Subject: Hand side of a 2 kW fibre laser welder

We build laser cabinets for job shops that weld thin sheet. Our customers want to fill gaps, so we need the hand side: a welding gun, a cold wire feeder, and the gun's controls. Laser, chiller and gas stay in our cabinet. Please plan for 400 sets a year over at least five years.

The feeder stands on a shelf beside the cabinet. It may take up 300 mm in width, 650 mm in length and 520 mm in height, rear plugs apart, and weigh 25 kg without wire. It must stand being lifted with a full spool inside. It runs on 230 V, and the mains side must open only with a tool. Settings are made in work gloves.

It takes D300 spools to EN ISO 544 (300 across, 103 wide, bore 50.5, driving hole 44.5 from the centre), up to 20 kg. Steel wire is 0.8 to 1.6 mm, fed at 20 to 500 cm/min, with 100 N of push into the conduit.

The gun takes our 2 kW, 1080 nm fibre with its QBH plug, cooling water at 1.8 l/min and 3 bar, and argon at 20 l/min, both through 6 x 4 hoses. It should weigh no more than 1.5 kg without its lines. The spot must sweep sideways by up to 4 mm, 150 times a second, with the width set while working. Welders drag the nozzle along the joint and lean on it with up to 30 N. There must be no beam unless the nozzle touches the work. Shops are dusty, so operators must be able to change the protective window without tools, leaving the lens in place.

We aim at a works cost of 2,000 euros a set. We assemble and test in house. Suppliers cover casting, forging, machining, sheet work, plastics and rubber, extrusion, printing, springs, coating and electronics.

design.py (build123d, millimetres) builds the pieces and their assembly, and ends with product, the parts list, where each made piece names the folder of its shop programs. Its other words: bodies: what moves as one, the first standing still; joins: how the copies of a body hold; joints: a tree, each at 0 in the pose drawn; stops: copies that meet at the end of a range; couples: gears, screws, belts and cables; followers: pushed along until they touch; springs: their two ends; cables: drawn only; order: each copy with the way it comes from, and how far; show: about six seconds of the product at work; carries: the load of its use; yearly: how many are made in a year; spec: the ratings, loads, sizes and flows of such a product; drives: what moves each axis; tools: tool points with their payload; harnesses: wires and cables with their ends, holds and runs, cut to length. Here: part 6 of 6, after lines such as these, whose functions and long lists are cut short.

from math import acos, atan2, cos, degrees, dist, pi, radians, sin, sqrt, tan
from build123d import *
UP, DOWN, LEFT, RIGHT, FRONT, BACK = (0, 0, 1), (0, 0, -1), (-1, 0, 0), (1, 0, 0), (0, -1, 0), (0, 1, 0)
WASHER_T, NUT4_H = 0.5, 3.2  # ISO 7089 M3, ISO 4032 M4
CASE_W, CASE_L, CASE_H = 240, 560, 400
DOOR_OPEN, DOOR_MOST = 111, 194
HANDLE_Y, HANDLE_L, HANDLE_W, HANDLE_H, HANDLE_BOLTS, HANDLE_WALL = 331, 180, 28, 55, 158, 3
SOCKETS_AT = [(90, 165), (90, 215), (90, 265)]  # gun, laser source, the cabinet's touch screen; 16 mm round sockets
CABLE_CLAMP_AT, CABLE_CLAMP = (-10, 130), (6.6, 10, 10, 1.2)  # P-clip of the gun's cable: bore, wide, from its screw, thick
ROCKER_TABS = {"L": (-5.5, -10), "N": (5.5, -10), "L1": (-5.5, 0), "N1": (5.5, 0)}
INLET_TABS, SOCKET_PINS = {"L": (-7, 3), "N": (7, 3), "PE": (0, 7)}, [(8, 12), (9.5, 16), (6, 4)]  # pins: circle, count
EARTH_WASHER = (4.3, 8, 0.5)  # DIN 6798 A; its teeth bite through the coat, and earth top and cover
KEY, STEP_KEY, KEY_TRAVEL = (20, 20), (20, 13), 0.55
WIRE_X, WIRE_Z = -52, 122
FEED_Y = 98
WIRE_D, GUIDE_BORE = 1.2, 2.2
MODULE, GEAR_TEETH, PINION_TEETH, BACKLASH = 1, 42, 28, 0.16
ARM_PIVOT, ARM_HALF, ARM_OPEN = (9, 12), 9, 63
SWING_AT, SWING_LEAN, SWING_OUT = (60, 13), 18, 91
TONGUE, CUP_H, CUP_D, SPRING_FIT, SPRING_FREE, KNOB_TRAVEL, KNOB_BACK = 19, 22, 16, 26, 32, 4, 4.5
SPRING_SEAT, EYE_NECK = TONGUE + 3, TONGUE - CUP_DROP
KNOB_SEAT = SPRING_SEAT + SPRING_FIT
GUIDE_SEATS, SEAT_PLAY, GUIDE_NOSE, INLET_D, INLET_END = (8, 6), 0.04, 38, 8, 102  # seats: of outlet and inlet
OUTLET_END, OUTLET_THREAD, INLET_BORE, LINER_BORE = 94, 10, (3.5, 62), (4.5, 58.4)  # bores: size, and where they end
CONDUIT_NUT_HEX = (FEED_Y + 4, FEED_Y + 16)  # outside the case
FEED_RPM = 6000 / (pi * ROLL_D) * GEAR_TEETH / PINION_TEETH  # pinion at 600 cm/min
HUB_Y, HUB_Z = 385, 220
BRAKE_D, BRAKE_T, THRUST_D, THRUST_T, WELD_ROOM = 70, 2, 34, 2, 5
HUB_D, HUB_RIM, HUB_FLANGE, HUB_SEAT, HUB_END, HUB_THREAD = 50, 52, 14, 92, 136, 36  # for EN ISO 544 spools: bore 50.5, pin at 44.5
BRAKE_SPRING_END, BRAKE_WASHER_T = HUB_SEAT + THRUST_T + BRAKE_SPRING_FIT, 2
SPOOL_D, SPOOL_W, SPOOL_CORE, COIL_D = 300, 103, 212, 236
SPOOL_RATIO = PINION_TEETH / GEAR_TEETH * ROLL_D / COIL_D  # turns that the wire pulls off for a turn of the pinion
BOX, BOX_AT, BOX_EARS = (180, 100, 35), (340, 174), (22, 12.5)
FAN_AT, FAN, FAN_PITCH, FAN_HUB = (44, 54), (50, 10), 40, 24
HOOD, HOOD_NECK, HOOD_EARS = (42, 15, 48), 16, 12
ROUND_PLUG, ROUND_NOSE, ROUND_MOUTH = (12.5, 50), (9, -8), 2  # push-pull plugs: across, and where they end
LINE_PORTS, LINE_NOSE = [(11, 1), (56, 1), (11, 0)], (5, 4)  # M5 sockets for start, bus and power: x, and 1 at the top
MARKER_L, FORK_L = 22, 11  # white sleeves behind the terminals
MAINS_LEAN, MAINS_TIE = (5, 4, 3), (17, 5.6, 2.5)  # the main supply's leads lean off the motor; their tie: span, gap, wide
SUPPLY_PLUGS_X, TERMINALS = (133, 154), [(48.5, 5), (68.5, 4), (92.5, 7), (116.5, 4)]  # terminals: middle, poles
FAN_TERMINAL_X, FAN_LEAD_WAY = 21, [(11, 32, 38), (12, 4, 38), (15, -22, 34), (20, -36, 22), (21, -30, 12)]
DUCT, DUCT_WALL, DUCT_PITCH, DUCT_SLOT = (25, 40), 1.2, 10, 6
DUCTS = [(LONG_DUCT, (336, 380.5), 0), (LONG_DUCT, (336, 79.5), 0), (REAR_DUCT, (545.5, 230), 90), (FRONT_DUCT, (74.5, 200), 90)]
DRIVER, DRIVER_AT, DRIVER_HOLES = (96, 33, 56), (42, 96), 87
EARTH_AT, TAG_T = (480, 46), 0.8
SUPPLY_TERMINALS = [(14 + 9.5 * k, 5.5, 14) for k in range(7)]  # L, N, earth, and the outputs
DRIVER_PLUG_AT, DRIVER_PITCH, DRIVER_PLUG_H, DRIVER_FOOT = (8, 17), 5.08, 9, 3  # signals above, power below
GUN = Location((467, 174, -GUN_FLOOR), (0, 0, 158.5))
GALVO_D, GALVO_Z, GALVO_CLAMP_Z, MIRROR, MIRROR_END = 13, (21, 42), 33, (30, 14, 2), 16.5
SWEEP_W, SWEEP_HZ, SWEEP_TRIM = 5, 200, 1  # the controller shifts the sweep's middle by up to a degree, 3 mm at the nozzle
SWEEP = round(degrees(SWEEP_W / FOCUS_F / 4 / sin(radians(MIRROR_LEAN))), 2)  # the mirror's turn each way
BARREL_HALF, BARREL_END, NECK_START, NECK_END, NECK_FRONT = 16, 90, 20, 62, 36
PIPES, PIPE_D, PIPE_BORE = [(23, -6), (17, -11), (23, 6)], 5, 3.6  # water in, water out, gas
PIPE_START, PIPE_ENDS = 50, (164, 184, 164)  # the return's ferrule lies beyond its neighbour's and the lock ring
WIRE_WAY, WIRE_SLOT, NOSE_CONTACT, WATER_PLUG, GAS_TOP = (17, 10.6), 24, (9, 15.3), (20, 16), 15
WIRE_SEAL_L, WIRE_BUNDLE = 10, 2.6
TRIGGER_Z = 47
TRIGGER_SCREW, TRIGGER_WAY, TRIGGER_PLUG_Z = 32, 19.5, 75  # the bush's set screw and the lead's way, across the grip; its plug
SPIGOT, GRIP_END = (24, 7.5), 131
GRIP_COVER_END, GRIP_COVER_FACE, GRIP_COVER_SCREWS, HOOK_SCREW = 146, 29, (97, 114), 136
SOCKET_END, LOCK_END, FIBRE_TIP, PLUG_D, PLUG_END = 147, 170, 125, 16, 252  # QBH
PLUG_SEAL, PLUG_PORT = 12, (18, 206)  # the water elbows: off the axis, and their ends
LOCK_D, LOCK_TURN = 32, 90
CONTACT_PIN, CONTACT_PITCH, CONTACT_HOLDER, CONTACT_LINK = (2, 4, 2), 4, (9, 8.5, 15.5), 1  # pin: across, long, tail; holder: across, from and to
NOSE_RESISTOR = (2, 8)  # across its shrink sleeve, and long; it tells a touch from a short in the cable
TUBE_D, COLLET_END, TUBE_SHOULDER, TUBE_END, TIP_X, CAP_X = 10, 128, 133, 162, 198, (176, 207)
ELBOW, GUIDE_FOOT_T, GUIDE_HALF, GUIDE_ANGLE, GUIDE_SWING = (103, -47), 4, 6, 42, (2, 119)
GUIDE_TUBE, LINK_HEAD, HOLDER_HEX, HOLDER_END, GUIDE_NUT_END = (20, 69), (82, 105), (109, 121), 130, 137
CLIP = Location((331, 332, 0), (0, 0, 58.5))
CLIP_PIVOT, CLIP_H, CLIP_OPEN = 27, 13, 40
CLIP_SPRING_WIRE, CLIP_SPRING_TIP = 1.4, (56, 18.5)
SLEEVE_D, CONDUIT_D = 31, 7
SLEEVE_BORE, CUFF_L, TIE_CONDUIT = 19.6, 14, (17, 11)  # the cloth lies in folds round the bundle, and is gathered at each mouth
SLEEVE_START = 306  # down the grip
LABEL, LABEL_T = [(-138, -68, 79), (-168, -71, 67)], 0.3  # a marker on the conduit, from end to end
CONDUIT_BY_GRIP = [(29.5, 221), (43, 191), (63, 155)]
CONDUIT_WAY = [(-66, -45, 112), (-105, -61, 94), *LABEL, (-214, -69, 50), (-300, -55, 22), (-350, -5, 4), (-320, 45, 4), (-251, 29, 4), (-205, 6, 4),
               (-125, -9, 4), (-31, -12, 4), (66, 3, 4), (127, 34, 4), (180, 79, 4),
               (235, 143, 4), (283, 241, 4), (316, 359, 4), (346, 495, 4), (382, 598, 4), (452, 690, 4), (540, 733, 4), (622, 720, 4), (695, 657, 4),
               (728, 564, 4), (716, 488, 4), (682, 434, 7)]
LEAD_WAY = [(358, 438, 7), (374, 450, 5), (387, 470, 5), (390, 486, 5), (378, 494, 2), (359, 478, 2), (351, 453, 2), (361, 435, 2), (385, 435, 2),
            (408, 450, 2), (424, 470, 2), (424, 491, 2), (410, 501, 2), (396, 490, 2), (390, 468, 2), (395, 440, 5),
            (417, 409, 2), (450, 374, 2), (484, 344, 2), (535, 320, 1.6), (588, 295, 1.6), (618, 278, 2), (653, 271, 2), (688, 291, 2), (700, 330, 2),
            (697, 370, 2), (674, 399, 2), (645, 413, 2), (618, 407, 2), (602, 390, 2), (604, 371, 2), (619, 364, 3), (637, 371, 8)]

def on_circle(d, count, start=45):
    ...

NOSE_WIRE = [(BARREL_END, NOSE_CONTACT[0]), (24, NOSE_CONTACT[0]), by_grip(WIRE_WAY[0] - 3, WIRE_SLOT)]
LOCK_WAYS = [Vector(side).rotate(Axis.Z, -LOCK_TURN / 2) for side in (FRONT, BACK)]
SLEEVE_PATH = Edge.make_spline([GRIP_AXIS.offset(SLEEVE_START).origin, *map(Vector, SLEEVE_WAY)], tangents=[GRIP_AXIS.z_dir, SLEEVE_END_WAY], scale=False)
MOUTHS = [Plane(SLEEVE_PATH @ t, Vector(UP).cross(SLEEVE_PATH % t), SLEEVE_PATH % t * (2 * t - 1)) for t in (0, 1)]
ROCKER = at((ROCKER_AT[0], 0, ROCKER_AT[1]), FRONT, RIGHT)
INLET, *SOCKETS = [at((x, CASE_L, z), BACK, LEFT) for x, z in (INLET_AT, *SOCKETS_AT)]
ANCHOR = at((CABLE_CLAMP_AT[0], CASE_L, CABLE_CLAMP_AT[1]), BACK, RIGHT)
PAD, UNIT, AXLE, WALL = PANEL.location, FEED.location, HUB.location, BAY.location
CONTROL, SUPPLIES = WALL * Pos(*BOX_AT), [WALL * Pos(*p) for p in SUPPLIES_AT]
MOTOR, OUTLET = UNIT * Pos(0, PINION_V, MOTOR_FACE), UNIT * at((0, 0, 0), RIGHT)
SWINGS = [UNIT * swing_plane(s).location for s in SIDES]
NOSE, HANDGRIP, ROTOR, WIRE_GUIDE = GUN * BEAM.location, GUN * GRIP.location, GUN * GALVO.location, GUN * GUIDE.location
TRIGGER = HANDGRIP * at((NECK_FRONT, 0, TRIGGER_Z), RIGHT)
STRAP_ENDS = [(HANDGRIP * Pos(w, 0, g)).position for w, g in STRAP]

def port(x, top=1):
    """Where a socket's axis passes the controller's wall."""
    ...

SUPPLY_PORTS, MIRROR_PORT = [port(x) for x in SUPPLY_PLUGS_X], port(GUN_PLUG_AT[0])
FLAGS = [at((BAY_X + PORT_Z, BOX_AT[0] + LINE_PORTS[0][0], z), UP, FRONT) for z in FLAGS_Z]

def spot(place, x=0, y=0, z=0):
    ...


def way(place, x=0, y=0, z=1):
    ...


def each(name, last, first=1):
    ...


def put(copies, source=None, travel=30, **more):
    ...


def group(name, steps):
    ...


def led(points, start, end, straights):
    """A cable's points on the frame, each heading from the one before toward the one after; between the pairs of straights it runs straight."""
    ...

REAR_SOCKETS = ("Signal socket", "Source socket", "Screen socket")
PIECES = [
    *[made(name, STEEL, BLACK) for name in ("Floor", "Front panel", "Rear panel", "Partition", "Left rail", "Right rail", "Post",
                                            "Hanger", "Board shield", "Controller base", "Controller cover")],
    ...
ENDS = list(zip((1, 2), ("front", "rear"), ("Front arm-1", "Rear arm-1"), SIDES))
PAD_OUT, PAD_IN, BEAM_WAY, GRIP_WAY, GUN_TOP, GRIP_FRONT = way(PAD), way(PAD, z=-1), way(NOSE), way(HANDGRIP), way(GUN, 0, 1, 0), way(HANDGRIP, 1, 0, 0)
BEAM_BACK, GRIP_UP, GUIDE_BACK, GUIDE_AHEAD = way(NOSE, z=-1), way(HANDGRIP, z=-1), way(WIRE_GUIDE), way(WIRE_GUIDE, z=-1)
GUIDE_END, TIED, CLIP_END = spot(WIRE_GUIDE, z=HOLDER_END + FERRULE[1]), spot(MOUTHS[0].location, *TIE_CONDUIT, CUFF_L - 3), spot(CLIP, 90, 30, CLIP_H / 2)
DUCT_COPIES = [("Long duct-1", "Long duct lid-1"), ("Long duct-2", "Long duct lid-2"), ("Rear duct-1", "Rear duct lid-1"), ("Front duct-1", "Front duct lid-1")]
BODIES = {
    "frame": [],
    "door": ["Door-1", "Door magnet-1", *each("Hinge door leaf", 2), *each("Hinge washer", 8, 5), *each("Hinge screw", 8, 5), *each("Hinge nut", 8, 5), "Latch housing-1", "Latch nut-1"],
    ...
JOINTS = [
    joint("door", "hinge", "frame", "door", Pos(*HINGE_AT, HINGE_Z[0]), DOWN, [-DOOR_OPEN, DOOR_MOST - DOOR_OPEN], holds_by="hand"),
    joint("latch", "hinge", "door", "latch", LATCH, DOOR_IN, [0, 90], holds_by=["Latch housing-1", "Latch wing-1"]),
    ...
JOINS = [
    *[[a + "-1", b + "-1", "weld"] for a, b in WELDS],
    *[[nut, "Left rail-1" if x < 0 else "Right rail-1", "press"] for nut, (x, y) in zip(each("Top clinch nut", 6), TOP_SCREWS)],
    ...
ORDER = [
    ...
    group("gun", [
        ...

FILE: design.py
        group("fibre", [put(["Fibre plug-1", "Fibre plug seal-1", *each("Fibre plug contact", 2)]),
                        put("Fibre lock ring-1", GRIP_UP, 55, turn={"at": spot(HANDGRIP), "axis": GRIP_WAY, "angle": LOCK_TURN})]), put("@fibre", GRIP_WAY, 55),
        put("Lock ring stop-1", way(HANDGRIP, *LOCK_WAYS[0]), 10), *[put(f"Lock ring screw-{k}", way(HANDGRIP, *out), 10) for k, out in enumerate(LOCK_WAYS, 1)],
        # The pilot spot is centred in the nozzle before the cover goes on
        put("Side gasket-1", UP), put("Side cover-1", UP), put([*each("Side cover screw", 5), "Cover tail screw-1"], UP)]),
    put("@gun", UP, 60), put(["Umbilical sleeve-1", *each("Sleeve cuff", 2)], UP, 60), put("Sleeve tie-1", in_place="tied"),
    *[put(band, in_place="wound") for band in ("Conduit tape-1", "Conduit label-1")], put("Cable clamp-1", BACK), put("Cable clamp screw-1", BACK),
    put(["Work clip-1", "Work clip jaw-1", "Work clip lever-1", "Work clip lever jaw-1", "Work clip spring-1", "Work clip rivet-1"], UP),
]


def in_grip(w, z, g):
    return spot(HANDGRIP, w, z, g)


def gun_cores(first, last):
    return [[net, str(k), str(k), colour, amps] for k, (net, end, colour, amps) in enumerate(GUN_CORES, 1)][first - 1:last]


def strung(path, count):
    return [[round(v, 1) for v in path @ (k / count)] for k in range(1, count)]


GUN_CORES = [("MIRROR+", "mirror.1", "red", 0.5), ("MIRROR-", "mirror.2", "black", 0.5), ("SENSE_A", "mirror.3", "white", 0.01),
             ("SENSE_B", "mirror.4", "brown", 0.01), ("SENSE_LAMP", "mirror.5", "yellow", 0.05),
             ("GND", "mirror.6", "blue", 0.05), ("TRIGGER", "trigger.1", "orange", 0.01), ("TRIGGER_COMMON", "trigger.2", "violet", 0.01),
             ("NOSE", "nose.1", "grey", 0.01)]
SCREEN_PIN = "11"  # of the gun's socket: it takes the drain wires of all screens on to the controller's ground
GUN_PLUG = {"by": "M8 12", "at": in_grip(24, 15.5, 200), "row": GRIP_FRONT}
TRIGGER_PLUG = {"by": "PicoBlade 2", "at": in_grip(TRIGGER_WAY, 0, TRIGGER_PLUG_Z), "row": list(UP), "fitted_in_place": True}
TRIGGER_LEAD = {
    "name": "Trigger lead", "after": "Trigger set screw-1",
    "ends": {"trigger": {"on": "Trigger switch-1", "by": "lead", "at": spot(TRIGGER, z=-8), "out": way(TRIGGER, z=-1), "row": list(UP), "pitch": 1},
             "plug": {**TRIGGER_PLUG, "out": GRIP_UP, "mates": "Gun.trigger"}},
    "runs": [["trigger", 35, in_grip(TRIGGER_WAY + 1, 0, TRIGGER_Z + 1), "plug"]],
    "wires": [[net, end, f"plug.{k}", f"AWG28 {colour} PTFE", amps] for k, (net, end, colour, amps) in enumerate(GUN_CORES[6:8], 1)],
}
GUN_WIRING = {
    "name": "Gun", "after": "Nose resistor-1",
    "ends": {"mirror": {"on": "Galvanometer-1", "by": "solder", "at": spot(ROTOR, GALVO_D / 2, 0, 24.5), "out": list(UP), "row": way(ROTOR), "pitch": 0.8},
             "trigger": {**TRIGGER_PLUG, "out": GRIP_WAY, "mates": "Trigger lead.plug"},
             "nose": {"on": "Nose resistor-1", "by": "solder", "at": spot(NOSE, *NOSE_CONTACT, BARREL_END - CONTACT_PIN[2] - NOSE_RESISTOR[1]),
                      "out": BEAM_BACK},
             "plug": {**GUN_PLUG, "out": GRIP_UP, "mates": "Umbilical.gun", "fitted_in_place": True, "after": "Grip cover-1"}},
    "holds": {**{name: {"at": in_grip(*WIRE_WAY, g), "along": GRIP_WAY} for name, g in (("slot", WIRE_SLOT + 8), ("sleeve", GRIP_COVER_SCREWS[0] + 6))},
              "neck": {"by": "Wire seal-1", "at": in_grip(*WIRE_WAY, NECK_END - WIRE_SEAL_L / 2), "along": GRIP_WAY},
              "tie": {"tie": "Hose ferrule-3", "at": in_grip(22, 12, PIPE_ENDS[2] - 9), "along": GRIP_WAY, "after": "Hose ferrule-3"}},
    "runs": [["mirror", 44, in_grip(-6, 13, WIRE_SLOT), in_grip(10, 13, WIRE_SLOT), "slot"],
             ["nose", 117, *[spot(GUN, *p, NOSE_CONTACT[1]) for p in NOSE_WIRE[1:]], "slot"], ["slot", 25, "neck"],
             ["neck", 47, "sleeve"], ["trigger", 30, "sleeve"],
             {"via": ["sleeve", 55, in_grip(*WIRE_WAY, GRIP_END), "tie", 16, "plug"], "cover": "shrink"}],
    "wires": [[net, end, f"plug.{k}", f"AWG28 {colour} PTFE", amps] for k, (net, end, colour, amps) in enumerate(GUN_CORES, 1)],
}
# Fibre, water and gas go on to the laser source and its chiller, which stand apart. Each line: its copy, its place in the grip, its free length
LINES = {"fibre": ("Fibre plug-1", (0, 0, PLUG_END), SLEEVE_START - CUFF_L - 6 - PLUG_END),
         "plug water in": ("Fibre plug-1", (PLUG_PORT[0], 0, PLUG_PORT[1]), 85), "plug water out": ("Fibre plug-1", (-PLUG_PORT[0], 0, PLUG_PORT[1]), 85),
         **{name: (hose, (*p, end), SLEEVE_START - 3 - end)
            for name, hose, p, end in zip(("gun water in", "gun water out", "gas"), each("Hose end", 3), PIPES, PIPE_ENDS)}}
WRAPS = 12
WRAP_PITCH = round(SLEEVE_PATH.length / WRAPS, 1)
LEAD_PATH = Edge.make_spline([Vector(*p) for p in (CLIP_END, *LEAD_WAY)])
UMBILICAL = {
    "name": "Umbilical",
    "ends": {**{name: {"on": copy, "by": "mould" if name == "fibre" else "fitting", "at": in_grip(*p), "out": GRIP_WAY}
                for name, (copy, p, free) in LINES.items()},
             "gun": {**GUN_PLUG, "out": GRIP_WAY, "mates": "Gun.plug"},
             "clip": {"on": "Work clip-1", "by": "solder", "at": CLIP_END, "out": way(CLIP, 0.93, 0.36, 0)},
             "feeder": {"on": "Signal socket-1", "by": "push-pull 12", "at": [SOCKETS_AT[0][0], CASE_L + 7, SOCKETS_AT[0][1]], "out": list(BACK),
                        "row": list(RIGHT), "fitted_in_place": True},
             "source": {"by": "open", "at": [73, 600, 12], "out": list(BACK)}},
    "holds": {**{name: {"by": cuff, "at": spot(mouth.location, z=CUFF_L - 3), "along": way(mouth.location, z=s)}
                 for name, cuff, mouth, s in zip(("near", "far"), each("Sleeve cuff", 2), MOUTHS, (-1, 1))},
              **{name: {"at": spot(mouth.location, z=CUFF_L + 6), "along": way(mouth.location, z=s)}
                 for name, mouth, s in zip(("gun fork", "feeder fork"), MOUTHS, (-1, 1))},
              **{f"wrap {k}": {"by": "Umbilical sleeve-1", "at": p, "along": list(SLEEVE_PATH % (k / WRAPS))}
                 for k, p in enumerate(strung(SLEEVE_PATH, WRAPS), 1)},
              "clamp": {"by": "Cable clamp-1", "at": spot(ANCHOR, CABLE_CLAMP[2], 0, CABLE_CLAMP[0] / 2 + CABLE_CLAMP[3]), "along": list(UP)}},
    "runs": [*[[name, free, "gun fork"] for name, (copy, p, free) in LINES.items()], ["gun", 75, "gun fork"],
             {"via": ["clip", 0, *strung(LEAD_PATH, 90), "gun fork"], "dressed": True, "cover": "sleeve"},
             ["gun fork", 9, "near"],
             ["near", WRAP_PITCH + CUFF_L - 3, *[step for k in range(1, WRAPS) for step in (f"wrap {k}", WRAP_PITCH + (CUFF_L - 3) * (k == WRAPS - 1))], "far"],
             ["far", 9, "feeder fork"], ["feeder fork", 230, "clamp", 240, "feeder"], ["feeder fork", 135, "source"]],
    "cables": [*[{"kind": "black armoured fibre" if name == "fibre" else f"{'blue' if name.endswith(' in') else 'black'} PU hose 6x4",
                  "d": 7 if name == "fibre" else 6, "from": name, "to": "source"} for name in LINES],
               {"kind": "10x0.08 screened cable of twisted pairs, each in its own foil", "d": 5, "from": "gun", "to": "feeder",
                "cores": [*gun_cores(1, 9), ["GND", "6", SCREEN_PIN, "bare", 0]]}],
    "wires": [["WORK", "clip.1", "feeder.10", "0.5 mm2 black silicone", 0.01]],
}


def tags(copy, by, place, out, points):
    """Single wire ends on the named points of a bought unit."""
    pins = {name: spot(place, *p) for name, p in points.items()}
    return {"on": copy, "by": by, "at": [round(sum(v) / len(pins), 2) for v in zip(*pins.values())], "out": list(out), "pins": pins}


def forks(k, **terminals):
    return {**tags(("Main supply board-1", "Mirror supply board-1")[k], "fork M3.5", SUPPLIES[k], DOWN,
                   {name: SUPPLY_TERMINALS[n] for name, n in terminals.items()}), "row": list(RIGHT)}


def fork_marker(k, n, lean=0):
    """Where the marker sleeve on a supply's terminal ends."""
    x, y, z = SUPPLY_TERMINALS[n]
    return {"at": spot(SUPPLIES[k], x + lean, y - FORK_L - MARKER_L, z + 1), "along": [0, round(2 * lean / MARKER_L, 2), -1]}


def ferrules(y):
    return {"on": "Stepper driver-1", "by": "ferrule", "at": by_driver(DRIVER_PLUG_AT[0], y, 0), "out": list(RIGHT), "row": list(DOWN), "pitch": DRIVER_PITCH}


def by_driver(x, y, out):
    return spot(WALL * Pos(*DRIVER_AT), x, y, DRIVER[2] + DRIVER_PLUG_H + out)


def ported(copy, by, place, out, **more):
    """A plug in one of the controller's sockets."""
    return {"on": copy, "by": by, "at": spot(place, z=out), "out": way(place), "row": list(BACK), **more}


def socket_back(k):
    return tags(f"{REAR_SOCKETS[k]}-1", "solder", SOCKETS[k], FRONT, {str(n): (*p, -17) for n, p in enumerate(on_circle(*SOCKET_PINS[k]), 1)})


def plugs(copy, **refs):
    return {name: {"board": copy, "ref": ref} for name, ref in refs.items()}


def bay(y, z, out):
    return spot(WALL, y, z, out)


def lying(z, out, *ys):
    """Breakouts in a long duct."""
    return {f"{'over' if z > HIGH else 'at'} {y}": {"at": bay(y, z, out), "along": list(BACK)} for y in ys}


def slot(y, out, side=1):
    """The way through a slot into the lower duct, from above (1) or below (-1); 0: into the upper duct."""
    return [bay(y, LOW + side * dz, out) for dz in (24, 16, 9)] if side else [bay(y, HIGH - dz, out) for dz in (28, 20, 13)]


def quarter(centre, start, turn, out):
    """Points on a quarter circle, of the radius that screened cables are bent to."""
    return [bay(centre[0] + BEND * cos(radians(start + turn * k)), centre[1] + BEND * sin(radians(start + turn * k)), out) for k in (22.5, 45, 67.5)]


def dressed(*via, **more):
    return {"via": list(via), "dressed": True, **more}


def marked(end, *via, **more):
    """The runs from an end through its marker sleeve."""
    return [dressed(end, 0, f"{end} marker", cover="white sleeve"), dressed(f"{end} marker", 0, *via, **more)]


HIGH, LOW, REAR, FORE = DUCTS[0][1][1], DUCTS[1][1][1], DUCTS[2][1][0], DUCTS[3][1][0]  # the ducts' middles
BEND, REAR_WALL = 18, REAR - DUCT[0] / 2
UPPER_DUCT, LOWER_DUCT, BACK_DUCT, FORE_DUCT = ({"in": copy} for copy, lid in DUCT_COPIES)
MOTOR_LEAD = {
    "name": "Feed motor lead", "after": "Pinion set screw-1",
    "ends": {"motor": {"on": "Feed motor-1", "by": "JST XH 4", "at": spot(MOTOR, 0, 33, -96), "out": list(UP), "row": list(FRONT)},
             "driver": ferrules(DRIVER_PITCH - DRIVER_PLUG_AT[1])},
    "runs": [dressed("motor", 0, bay(FEED_Y - 3, 136, 64), bay(72, 132, 76), by_driver(22, -4, 20), by_driver(10, -12, 18), "driver", cover="sleeve")],
    "wires": [[net, f"motor.{k}", f"driver.{k}", f"AWG22 {colour}", 2]
              for k, (net, colour) in enumerate((("A+", "black"), ("A-", "white"), ("B+", "red"), ("B-", "blue")), 1)],
}
POLES = [(k, supply, n, pole) for k, supply in enumerate(("main", "mirror")) for n, pole in enumerate(("L", "N", "PE"))]
MAINS_SLOTS = [[(151, 9.5), (151, 14.5), (151, 19.5)], [(221, 13), (231, 13), (241, 13)]]
MAINS = {
    "name": "Mains", "after": "Pinion set screw-1",
    "ends": {"inlet": tags("Mains inlet-1", "spade 4.8", INLET, FRONT, {name: (*p, -25) for name, p in INLET_TABS.items()}),
             "switch": tags("Mains switch-1", "spade 6.3", ROCKER, BACK, {name: (*p, -24) for name, p in ROCKER_TABS.items()}),
             "earth": {"on": "Earth nut-1", "by": "ring M4", "at": bay(*EARTH_AT, EARTH_WASHER[2] + NUT4_H), "out": list(FRONT), "row": list(RIGHT)},
             **{f"{supply} {pole}": forks(k, fork=n) for k, supply, n, pole in POLES}},
    "holds": {**lying(LOW - 4, 11, 161, 251, 451), "sleeve": {"at": bay(FORE - 5, 140, 12), "along": list(DOWN)},
              **{f"{supply} {pole} marker": fork_marker(k, n) if k else {**fork_marker(k, n, MAINS_LEAN[n]), "by": "Mains tie-1"}
                 for k, supply, n, pole in POLES}},
    "runs": [dressed("switch", 0, bay(45, 182, 40), bay(50, 175, 18), bay(57, 175, 14), bay(65, 175, 13), bay(FORE - 4, 168, 12), "sleeve"),
             dressed("sleeve", 0, bay(FORE + 5, 127, 8), bay(120, 122, 5), bay(133, 100, 5), bay(137, LOW - 2, 10), "at 161", cover="sleeve"),
             *[run for k, supply, n, pole in POLES
               for run in marked(f"{supply} {pole}", *slot(*MAINS_SLOTS[k][n]), ("at 161", "at 251")[k], **({} if k or pole == "PE" else {"cover": "sleeve"}))],
             dressed("at 161", 90, "at 251", **LOWER_DUCT), dressed("at 251", 200, "at 451", **LOWER_DUCT),
             dressed("earth", 0, *slot(461, 11, -1)[1:], "at 451"),
             dressed("inlet", 0, bay(505, 110, 50), bay(492, 110, 20), *slot(491, 13), bay(480, LOW - 3, 11), "at 451")],
    "wires": [*[[net, a, b, f"0.75 mm2 {colour}", amps] for pole, colour in (("L", "brown"), ("N", "blue")) for net, a, b, amps in (
                  (pole, f"inlet.{pole}", f"switch.{pole}", 1.2), (f"{pole}1", f"switch.{pole}1", f"main {pole}.fork", 1.2),
                  (f"{pole}1", f"main {pole}.fork", f"mirror {pole}.fork", 0.4))],
              *[["PE", a, b, "0.75 mm2 green-yellow"] for a, b in (("inlet.PE", "earth.1"), ("earth.1", "mirror PE.fork"), ("mirror PE.fork", "main PE.fork"))]],
}
LASER_LINES = [("ENABLE", "laser.1", "AWG24 red"), ("PWM", "laser.2", "AWG24 brown"), ("GND", "laser.4", "AWG24 black"), ("ALARM", "laser.5", "AWG24 green"),
               ("VIN", "outputs.1", "AWG24 red"), ("VALVE", "outputs.2", "AWG24 black"),
               ("CHILLER", "source.4", "AWG24 red"), ("GND", "source.5", "AWG24 black"), ("GAS", "source.6", "AWG24 brown"), ("GND", "source.7", "AWG24 black"),
               ("POWER", "power.1", "AWG26 white"), ("GND", "power.3", "AWG26 black")]
STEP_LINES = [("+5V", "red"), ("STEP", "white"), ("+5V", "red"), ("DIR", "green"), ("+5V", "red"), ("ENABLE", "yellow")]
OUTPUT_FORKS = {"G1": 3, "G2": 4, "V1": 5, "V2": 6}  # the main supply's terminals
TERMINAL_ROWS = dict(zip(("laser", "outputs", "source", "loop"), TERMINALS))
# Where each branch leaves the lower duct, the upper, and the rear; the mirror's cables share none with the mains
BRANCHES = {"G1": 151, "G2": 161, "V1": 171, "V2": 181, "mirror": 261, "start flag": 311, "power flag": 351, "laser": 391, "outputs": 401, "source": 441,
            "loop": 451, "cabinet": 511}
RISERS = {"bus": 401, "sweep": 431, "control": 471, "servo": 491}
REAR_BRANCHES = {"gun": (160, SOCKETS_AT[0][1]), "screen": (290, SOCKETS_AT[2][1])}
LOOPS = {"start flag": [bay(349, 338, 14), bay(338, 350, 14), bay(323, 350, 14), bay(312, 338, 14), bay(311, 318, 14)],
         "cabinet": [bay(520, 195, 65), bay(518, 140, 45)]}
CONTROL_WIRING = {
    "name": "Control", "after": "Pinion set screw-1",
    "ends": {**{name: forks(0, fork=n) for name, n in OUTPUT_FORKS.items()}, "mirror": forks(1, N=3, COM=4, P=6),
             "driver": ferrules(-DRIVER_PLUG_AT[1] - 2 * DRIVER_PITCH), "steps": ferrules(DRIVER_PLUG_AT[1]),
             **{name: socket_back(k) for k, name in enumerate(("gun", "cabinet", "screen"))},
             **plugs("Panel board-1", panel="J1", pulses="J2", start="J3"), **plugs("Controller board-1", laser="J4", outputs="J5", source="J6", loop="J7"),
             **{name.lower(): ported(f"{name} socket-1", f"push-pull {count}", place, ROUND_PLUG[1], drawn=f"{name} plug-1")
                for name, count, place in zip(("Control", "Servo"), (2, 3), SUPPLY_PORTS)},
             "sweep": ported("Mirror socket-1", "D-sub 15", MIRROR_PORT, HOOD[2], drawn="Mirror plug-1", pitch=0.6),
             **{name: ported(copy, "M5 3", port(*p), LINE_NOSE[1], keyed="flag labels, and each lead reaches only its own socket")
                for name, copy, p in zip(("feeder", "bus", "power"), each("Line socket", 3), LINE_PORTS)}},

    "holds": {**lying(LOW, 26, *BRANCHES.values()), **lying(HIGH + 5, 15, *[y + 20 for y in list(RISERS.values())[1:]]),
              **{name: {"at": bay(FORE + 3, z, 26), "along": list(DOWN)} for name, z in (("drive", 165), ("sleeve", 140))},
              **{f"{end} fork": {"at": bay(REAR_WALL + BEND, z + 20, 15), "along": list(UP)} for end, (z, socket) in REAR_BRANCHES.items()},
              "keypad": {"at": bay(48, 230, 40), "along": [-0.7, 0.65, -0.3]}, "driver fork": {"at": by_driver(-6, 42, 14), "along": list(DOWN)},
              **{f"{name} marker": fork_marker(0, n) for name, n in OUTPUT_FORKS.items()},
              **{f"{name} marker": {"at": spot(CONTROL, (x + BRANCHES[name] - BOX_AT[0]) / 2, -19 - MARKER_L, 13), "along": list(DOWN)}
                 for name, (x, poles) in TERMINAL_ROWS.items()},
              **{name: {"by": copy, "at": spot(place), "along": list(UP)} for name, copy, place in zip(("start flag", "power flag"), each("Flag label", 2), FLAGS)}},
    "runs": [*[dressed(end, 0, "keypad") for end in ("panel", "pulses", "start")],
             dressed("keypad", 0, bay(57, 225, 27), bay(66, 225, 26), bay(FORE + 2, 215, 26), "drive", **FORE_DUCT), dressed("drive", 25, "sleeve", **FORE_DUCT),
             dressed("driver fork", 0, bay(38, 155, 62), bay(48, 155, 30), bay(58, 155, 26), bay(68, 155, 26), "drive", cover="sleeve"),
             dressed("steps", 0, by_driver(8, 17, 20), by_driver(-4, 28, 20), "driver fork"),
             dressed("driver", 0, by_driver(8, -27, 16), by_driver(-8, -18, 16), "driver fork"),
             dressed("sleeve", 0, bay(FORE + 12, 128, 28), bay(120, 124, 30), bay(134, 105, 30), bay(137, LOW + 3, 28), "at 151", cover="sleeve"),
             *[dressed(f"at {a}", b - a, f"at {b}", **LOWER_DUCT) for a, b in zip(BRANCHES.values(), list(BRANCHES.values())[1:])],
             *[run for end, y in BRANCHES.items() for via in [[*LOOPS.get(end, []), *slot(y, 25), f"at {y}"]]
               for run in (marked(end, *via) if end in OUTPUT_FORKS | TERMINAL_ROWS else [dressed(end, 0, *via, **({"cover": "sleeve"} if "flag" in end else {}))])],
             dressed("feeder", 0, "start flag", cover="sleeve"), dressed("power", 0, "power flag", cover="sleeve"),
             dressed("at 511", 0, bay(526, LOW + 0.5, 22), bay(REAR_WALL, LOW + 0.5, 21), *quarter((REAR_WALL, LOW + 0.5 + BEND), -90, 1, 21), "gun fork", 130,
                     "screen fork", 0, bay(REAR_WALL + BEND, HIGH - 0.5 - BEND, 15), *quarter((REAR_WALL, HIGH - 0.5 - BEND), 0, 1, 15),
                     bay(REAR_WALL, HIGH - 0.5, 15), "over 511", **BACK_DUCT),
             dressed("over 511", 20, "over 491", **UPPER_DUCT), dressed("over 491", 40, "over 451", **UPPER_DUCT),
             *[dressed(end, 0, *slot(y, 15, 0), *quarter((y + BEND, HIGH + 5 - BEND), 180, -1, 15), f"over {max(y + 20, 451)}",
                       cover="braid" if end == "bus" else "sleeve") for end, y in RISERS.items()],
             *[dressed(end, 0, *[bay(REAR_WALL - 5 + y, socket + (z - socket) * k / 6, 41 + out) for k, (y, out) in enumerate(on_circle(52, 12, 90)[:7])],
                       bay(REAR_WALL, z, 15), *quarter((REAR_WALL, z + BEND), -90, 1, 15), f"{end} fork") for end, (z, socket) in REAR_BRANCHES.items()]],
    "cables": [{"kind": "2x0.14 screened PTFE cable, twisted", "d": 2.5, "from": "sweep", "to": "gun", "cores": [*gun_cores(1, 2), ["GND", "7", SCREEN_PIN, "bare", 0]]},
               {"kind": "4x0.14 screened PTFE cable, twisted", "d": 3, "from": "sweep", "to": "gun", "cores": [*gun_cores(3, 6), ["GND", "7", SCREEN_PIN, "bare", 0]]},
               {"kind": "2x0.14 screened PTFE cable, twisted", "d": 2.5, "from": "bus", "to": "screen",
                "cores": [[net, str(k), str(k), colour, 0.01] for k, (net, colour) in enumerate((("BUS_A", "orange"), ("BUS_B", "grey"), ("GND", "bare")), 1)]}],
    "wires": [["+24V", "V1.fork", "driver.2", "0.75 mm2 red", 2.8], ["GND", "G1.fork", "driver.1", "0.75 mm2 blue", 2.8],
              *[wire for end, amps in (("panel", 0.1), ("control", 0.4))
                for wire in (["+24V", "V2.fork", f"{end}.1", "AWG20 red", amps], ["GND", "G2.fork", f"{end}.2", "AWG20 black", amps])],
              *[[net, f"mirror.{pin}", f"servo.{k}", f"AWG22 {colour}", 0.5]
                for k, (net, pin, colour) in enumerate((("+15V", "P", "red"), ("GND", "COM", "yellow"), ("-15V", "N", "blue")), 1)],
              *[[net, f"pulses.{k}", f"steps.{k}", f"AWG26 {colour}", 0.01] for k, (net, colour) in enumerate(STEP_LINES, 1)],
              ["START", "feeder.1", "start.1", "AWG26 red", 0.01], ["GND", "feeder.3", "start.3", "AWG26 black", 0.01],
              *[[net, f"loop.{k}", f"gun.{k + 6}", f"AWG24 {colour}", amps]
                for k, (net, end, colour, amps) in enumerate([*GUN_CORES[6:], ("WORK", "clip", "green", 0.01)], 1)],
              *[[net, end, f"cabinet.{k}", wire, 0.2 if end.startswith("outputs") else 0.01] for k, (net, end, wire) in enumerate(LASER_LINES, 1)]],
}
FAN_LEAD = {
    "name": "Fan lead", "after": "Controller cover screw-2",
    "ends": {"fan": {"on": "Fan-1", "by": "lead", "at": spot(CONTROL, FAN_AT[0] - FAN[0] / 2, FAN_AT[1] - 14, BOX[2] + 3), "out": list(FRONT), "row": list(UP),
                     "pitch": 1.1}, **plugs("Controller board-1", board="J8")},
    "runs": [dressed("fan", 0, *[spot(CONTROL, *p) for p in FAN_LEAD_WAY], "board")],
    "wires": [[net, f"fan.{k}", f"board.{k}", f"AWG26 {colour}", 0.06] for k, (net, colour) in enumerate((("VIN", "red"), ("GND", "black")), 1)],
}
CONDUIT = [spot(OUTLET, z=CONDUIT_NUT_HEX[1]), *CONDUIT_WAY, TIED, *[in_grip(w, 1, g) for w, g in CONDUIT_BY_GRIP], *STRAP_ENDS]

product = {
    "name": "Handheld fibre laser welder with wire feeder",
    "yearly": 400,
    "pieces": {name: words for piece in PIECES for name, words in piece.items()},
    "bodies": BODIES,
    "joins": JOINS,
    "joints": JOINTS,
    "stops": [
        {"joint": "door", "at": -DOOR_OPEN, "between": ["Door-1", "Left rail-1"]},
        {"joint": "door", "at": DOOR_MOST - DOOR_OPEN, "between": ["Hinge door leaf-1", "Hinge fixed leaf-1"]},
        *[one for k, end, arm, s in ENDS for one in (
            {"joint": f"{end} arm", "at": 0, "between": [f"Pressure roll outer ring-{k}", f"Drive roll-{k}"]},
            {"joint": f"{end} arm", "at": ARM_OPEN, "between": [arm, "Arm stop pin-1"]},
            {"joint": f"{end} swing bolt", "at": SWING_OUT, "between": [f"Swing bolt-{k}", "Feed plate-1"]},
            {"joint": f"{end} tension", "at": -360 * KNOB_TRAVEL, "between": [f"Tension knob-{k}", f"Spring cup-{k}"]},
            {"joint": f"{end} tension", "at": 360 * KNOB_BACK, "between": [f"Knob insert-{k}", f"Knob stop washer-{k}"]})],
        {"joint": "wire guide", "at": GUIDE_SWING[1], "between": ["Conduit ferrule-2", "Gun body-1"]},
        {"joint": "focus", "at": COLLET_END - TUBE_SHOULDER, "between": ["Focus tube-1", "Collet nut-1"]},
    ],
    "couples": [
        *[{"follows": f"{end} roll", "drive": "feed", "ratio": -PINION_TEETH / GEAR_TEETH, "between": [f"Roll gear-{k}", "Pinion-1"]}
          for k, end, arm, s in ENDS],
        # The wire lifts the pressure rolls 0.1 to 0.7 off the drive rolls, and it is the wire that turns them and the spool
        *[{"follows": f"{end} pressure roll", "drive": f"{end} roll", "friction": True, "between": [f"Pressure roll outer ring-{k}", f"Drive roll-{k}"]}
          for k, end, arm, s in ENDS],
    ],
    "followers": [{"joint": f"{end} cup", "between": [f"Spring cup-{k}", arm], "toward": -1} for k, end, arm, s in ENDS],
    "springs": [{"copy": f"Tension spring-{k}", "from": [f"{end} cup", spot(swing, z=SPRING_SEAT)], "to": [f"{end} knob", spot(swing, z=KNOB_SEAT)]}
                for (k, end, arm, s), swing in zip(ENDS, SWINGS)]
    + [{"copy": "Brake spring-1", "from": ["spool", spot(AXLE, z=HUB_SEAT + THRUST_T)], "to": ["frame", spot(AXLE, z=BRAKE_SPRING_END)]},
       {"copy": "Work clip spring-1", **{end: [body, spot(CLIP, CLIP_SPRING_TIP[0], s * CLIP_SPRING_TIP[1], CLIP_H / 2)]
                                         for end, body, s in (("from", "frame", 1), ("to", "clip lever", -1))}}],
    "drives": [
        {"joint": "feed", "by": ["Feed motor-1", "Feed motor shaft-1"], "rated": 3.6, "peak": 5.4, "speed": round(FEED_RPM * 6), "brake": False},
        {"joint": "sweep", "by": ["Galvanometer-1", "Galvanometer shaft-1"], "rated": 0.004, "peak": 0.015, "speed": round(4 * SWEEP * SWEEP_HZ), "brake": False},
    ],
    "tools": [{"on": "Spool hub-1", "at": spot(AXLE, z=HUB_FLANGE + SPOOL_W / 2), "payload_kg": 20}],
    "carries": [{"on": ["Spool hub-1"], "newtons": 200}],
    # Supplies: 230 V 2 A from the fused inlet through the two-pole rocker to both supplies; earth to the stud and both supplies.
    # The feed unit stands off earth; mains leads that pass its motor are sleeved.
    # 24 V 6.5 A: panel board (keys, display; step, direction and enable to the driver), stepper driver (feed motor, 4 cores, 2.8 A), controller board (fan).
    # +-15 V 2 A: controller board, whose amplifier drives the galvanometer and reads its sensor through socket 1 and the gun cable.
    # Trigger and safety loop (nose, work, clip) come to the controller in the gun cable; socket 2 gives enable, power and gas signals to the laser source.
    # Socket 2 also takes the source's alarm, chiller and gas contacts; socket 3 is the bus of the touch screen that sets power, sweep and gas times.
    # Screen, stop button, key switch, pilot light and gas valve belong to the laser cabinet, which stands apart; the fibre's own leads carry its interlock.
    "cables": [
        {"d": CONDUIT_D, "finish": "black rubber", "through": [*led(CONDUIT, FRONT, GUIDE_AHEAD, [LABEL, STRAP_ENDS]), ["wire guide", GUIDE_END, GUIDE_AHEAD]]},
        {"d": WIRE_D, "finish": "stainless steel",
         "through": [["frame", [WIRE_X, HUB_Y - 12, HUB_Z - COIL_D / 2], [0, -1, 0.1]], *[["frame", spot(UNIT, u), FRONT] for u in (-INLET_END, OUTLET_END)]]},
        {"d": WIRE_D, "finish": "stainless steel", "through": [["wire guide", spot(WIRE_GUIDE, z=s), GUIDE_AHEAD] for s in (GUIDE_TUBE[1], GUIDE_TUBE[0] - 6)]},
    ],
    "harnesses": [MAINS, CONTROL_WIRING, FAN_LEAD, MOTOR_LEAD, TRIGGER_LEAD, GUN_WIRING, UMBILICAL],
    "order": ORDER,
    "show": [  # the door stands open only to show the rolls at work: the real feeder would ignore the trigger until it is shut
        {"move": {"front swing bolt": 90, "rear swing bolt": 90, "wire guide": 20}, "seconds": 0.6},
        {"move": {"front arm": 45, "rear arm": 45, "focus": 4}, "seconds": 0.5},
        {"move": {"front arm": 0, "rear arm": 0, "focus": 0}, "seconds": 0.5},
        {"move": {"front swing bolt": 0, "rear swing bolt": 0, "wire guide": 0, "mains switch": 20, "dust cap": 30, "clip": 30}, "seconds": 0.6},
        {"move": {"run key": KEY_TRAVEL}, "seconds": 0.1}, {"move": {"run key": 0, "trigger": 1, "clip": 0}, "seconds": 0.2},
        *[{"move": {"feed": 360 * (k + 1), "spool": round(360 * (k + 1) * SPOOL_RATIO), "sweep": (-1) ** k * SWEEP}, "seconds": 0.65, "steady": True}
          for k in range(4)],
        {"move": {"trigger": 0, "sweep": 0, "feed": 1371}, "seconds": 0.3}, {"move": {"feed": 1428}, "seconds": 0.3},
        {"move": {"door": -DOOR_OPEN}, "seconds": 1.2}, {"move": {"latch": 90}, "seconds": 0.4},
    ],
    "spec": {
        "grams": 19400,  # an estimate, without the spool: feeder 16.2 kg, gun control 1.7, gun with guide and clip 1.3, sleeve 0.2
        "size": [None, None, CASE_H + HANDLE_H], "volts": 230, "watts": 250,
        "mates": [["Feed bracket-1", "planetary 60 mount", spot(MOTOR), list(RIGHT)], ["Pinion-1", "keyed hub 14"], ["Spool hub-1", "EN ISO 544 D300 spool"],
                  ["Fibre socket-1", "QBH"], ["Mains inlet-1", "IEC 60320 C14"],
                  ["Focus tube-1", "M10x1"], ["Outlet fitting-1", "M10x1"]],
        "work": [{"drive": "feed", "by": "motor", "out": "front roll", "travel": 240, "newtons": 1500, "rated": 3600}],  # 100 N on the wire
        "loads": [{"on": "Handle-1", "newtons": 400, "way": list(UP)}, {"joint": "feed", "newton_metres": 3.6}, {"in": "Gun pipe-1", "bar": 4}],
        "flows": [{"of": "water", "bar": 4, "in": in_grip(*PIPES[0], PIPE_ENDS[0] - 2), "out": in_grip(*PIPES[1], PIPE_ENDS[1] - 2), "bore": 3.5},
                  {"of": "argon", "bar": 0.5, "in": in_grip(*PIPES[2], PIPE_ENDS[2] - 2), "out": spot(NOSE, z=TIP_X - 8), "bore": 2}],
    },
}
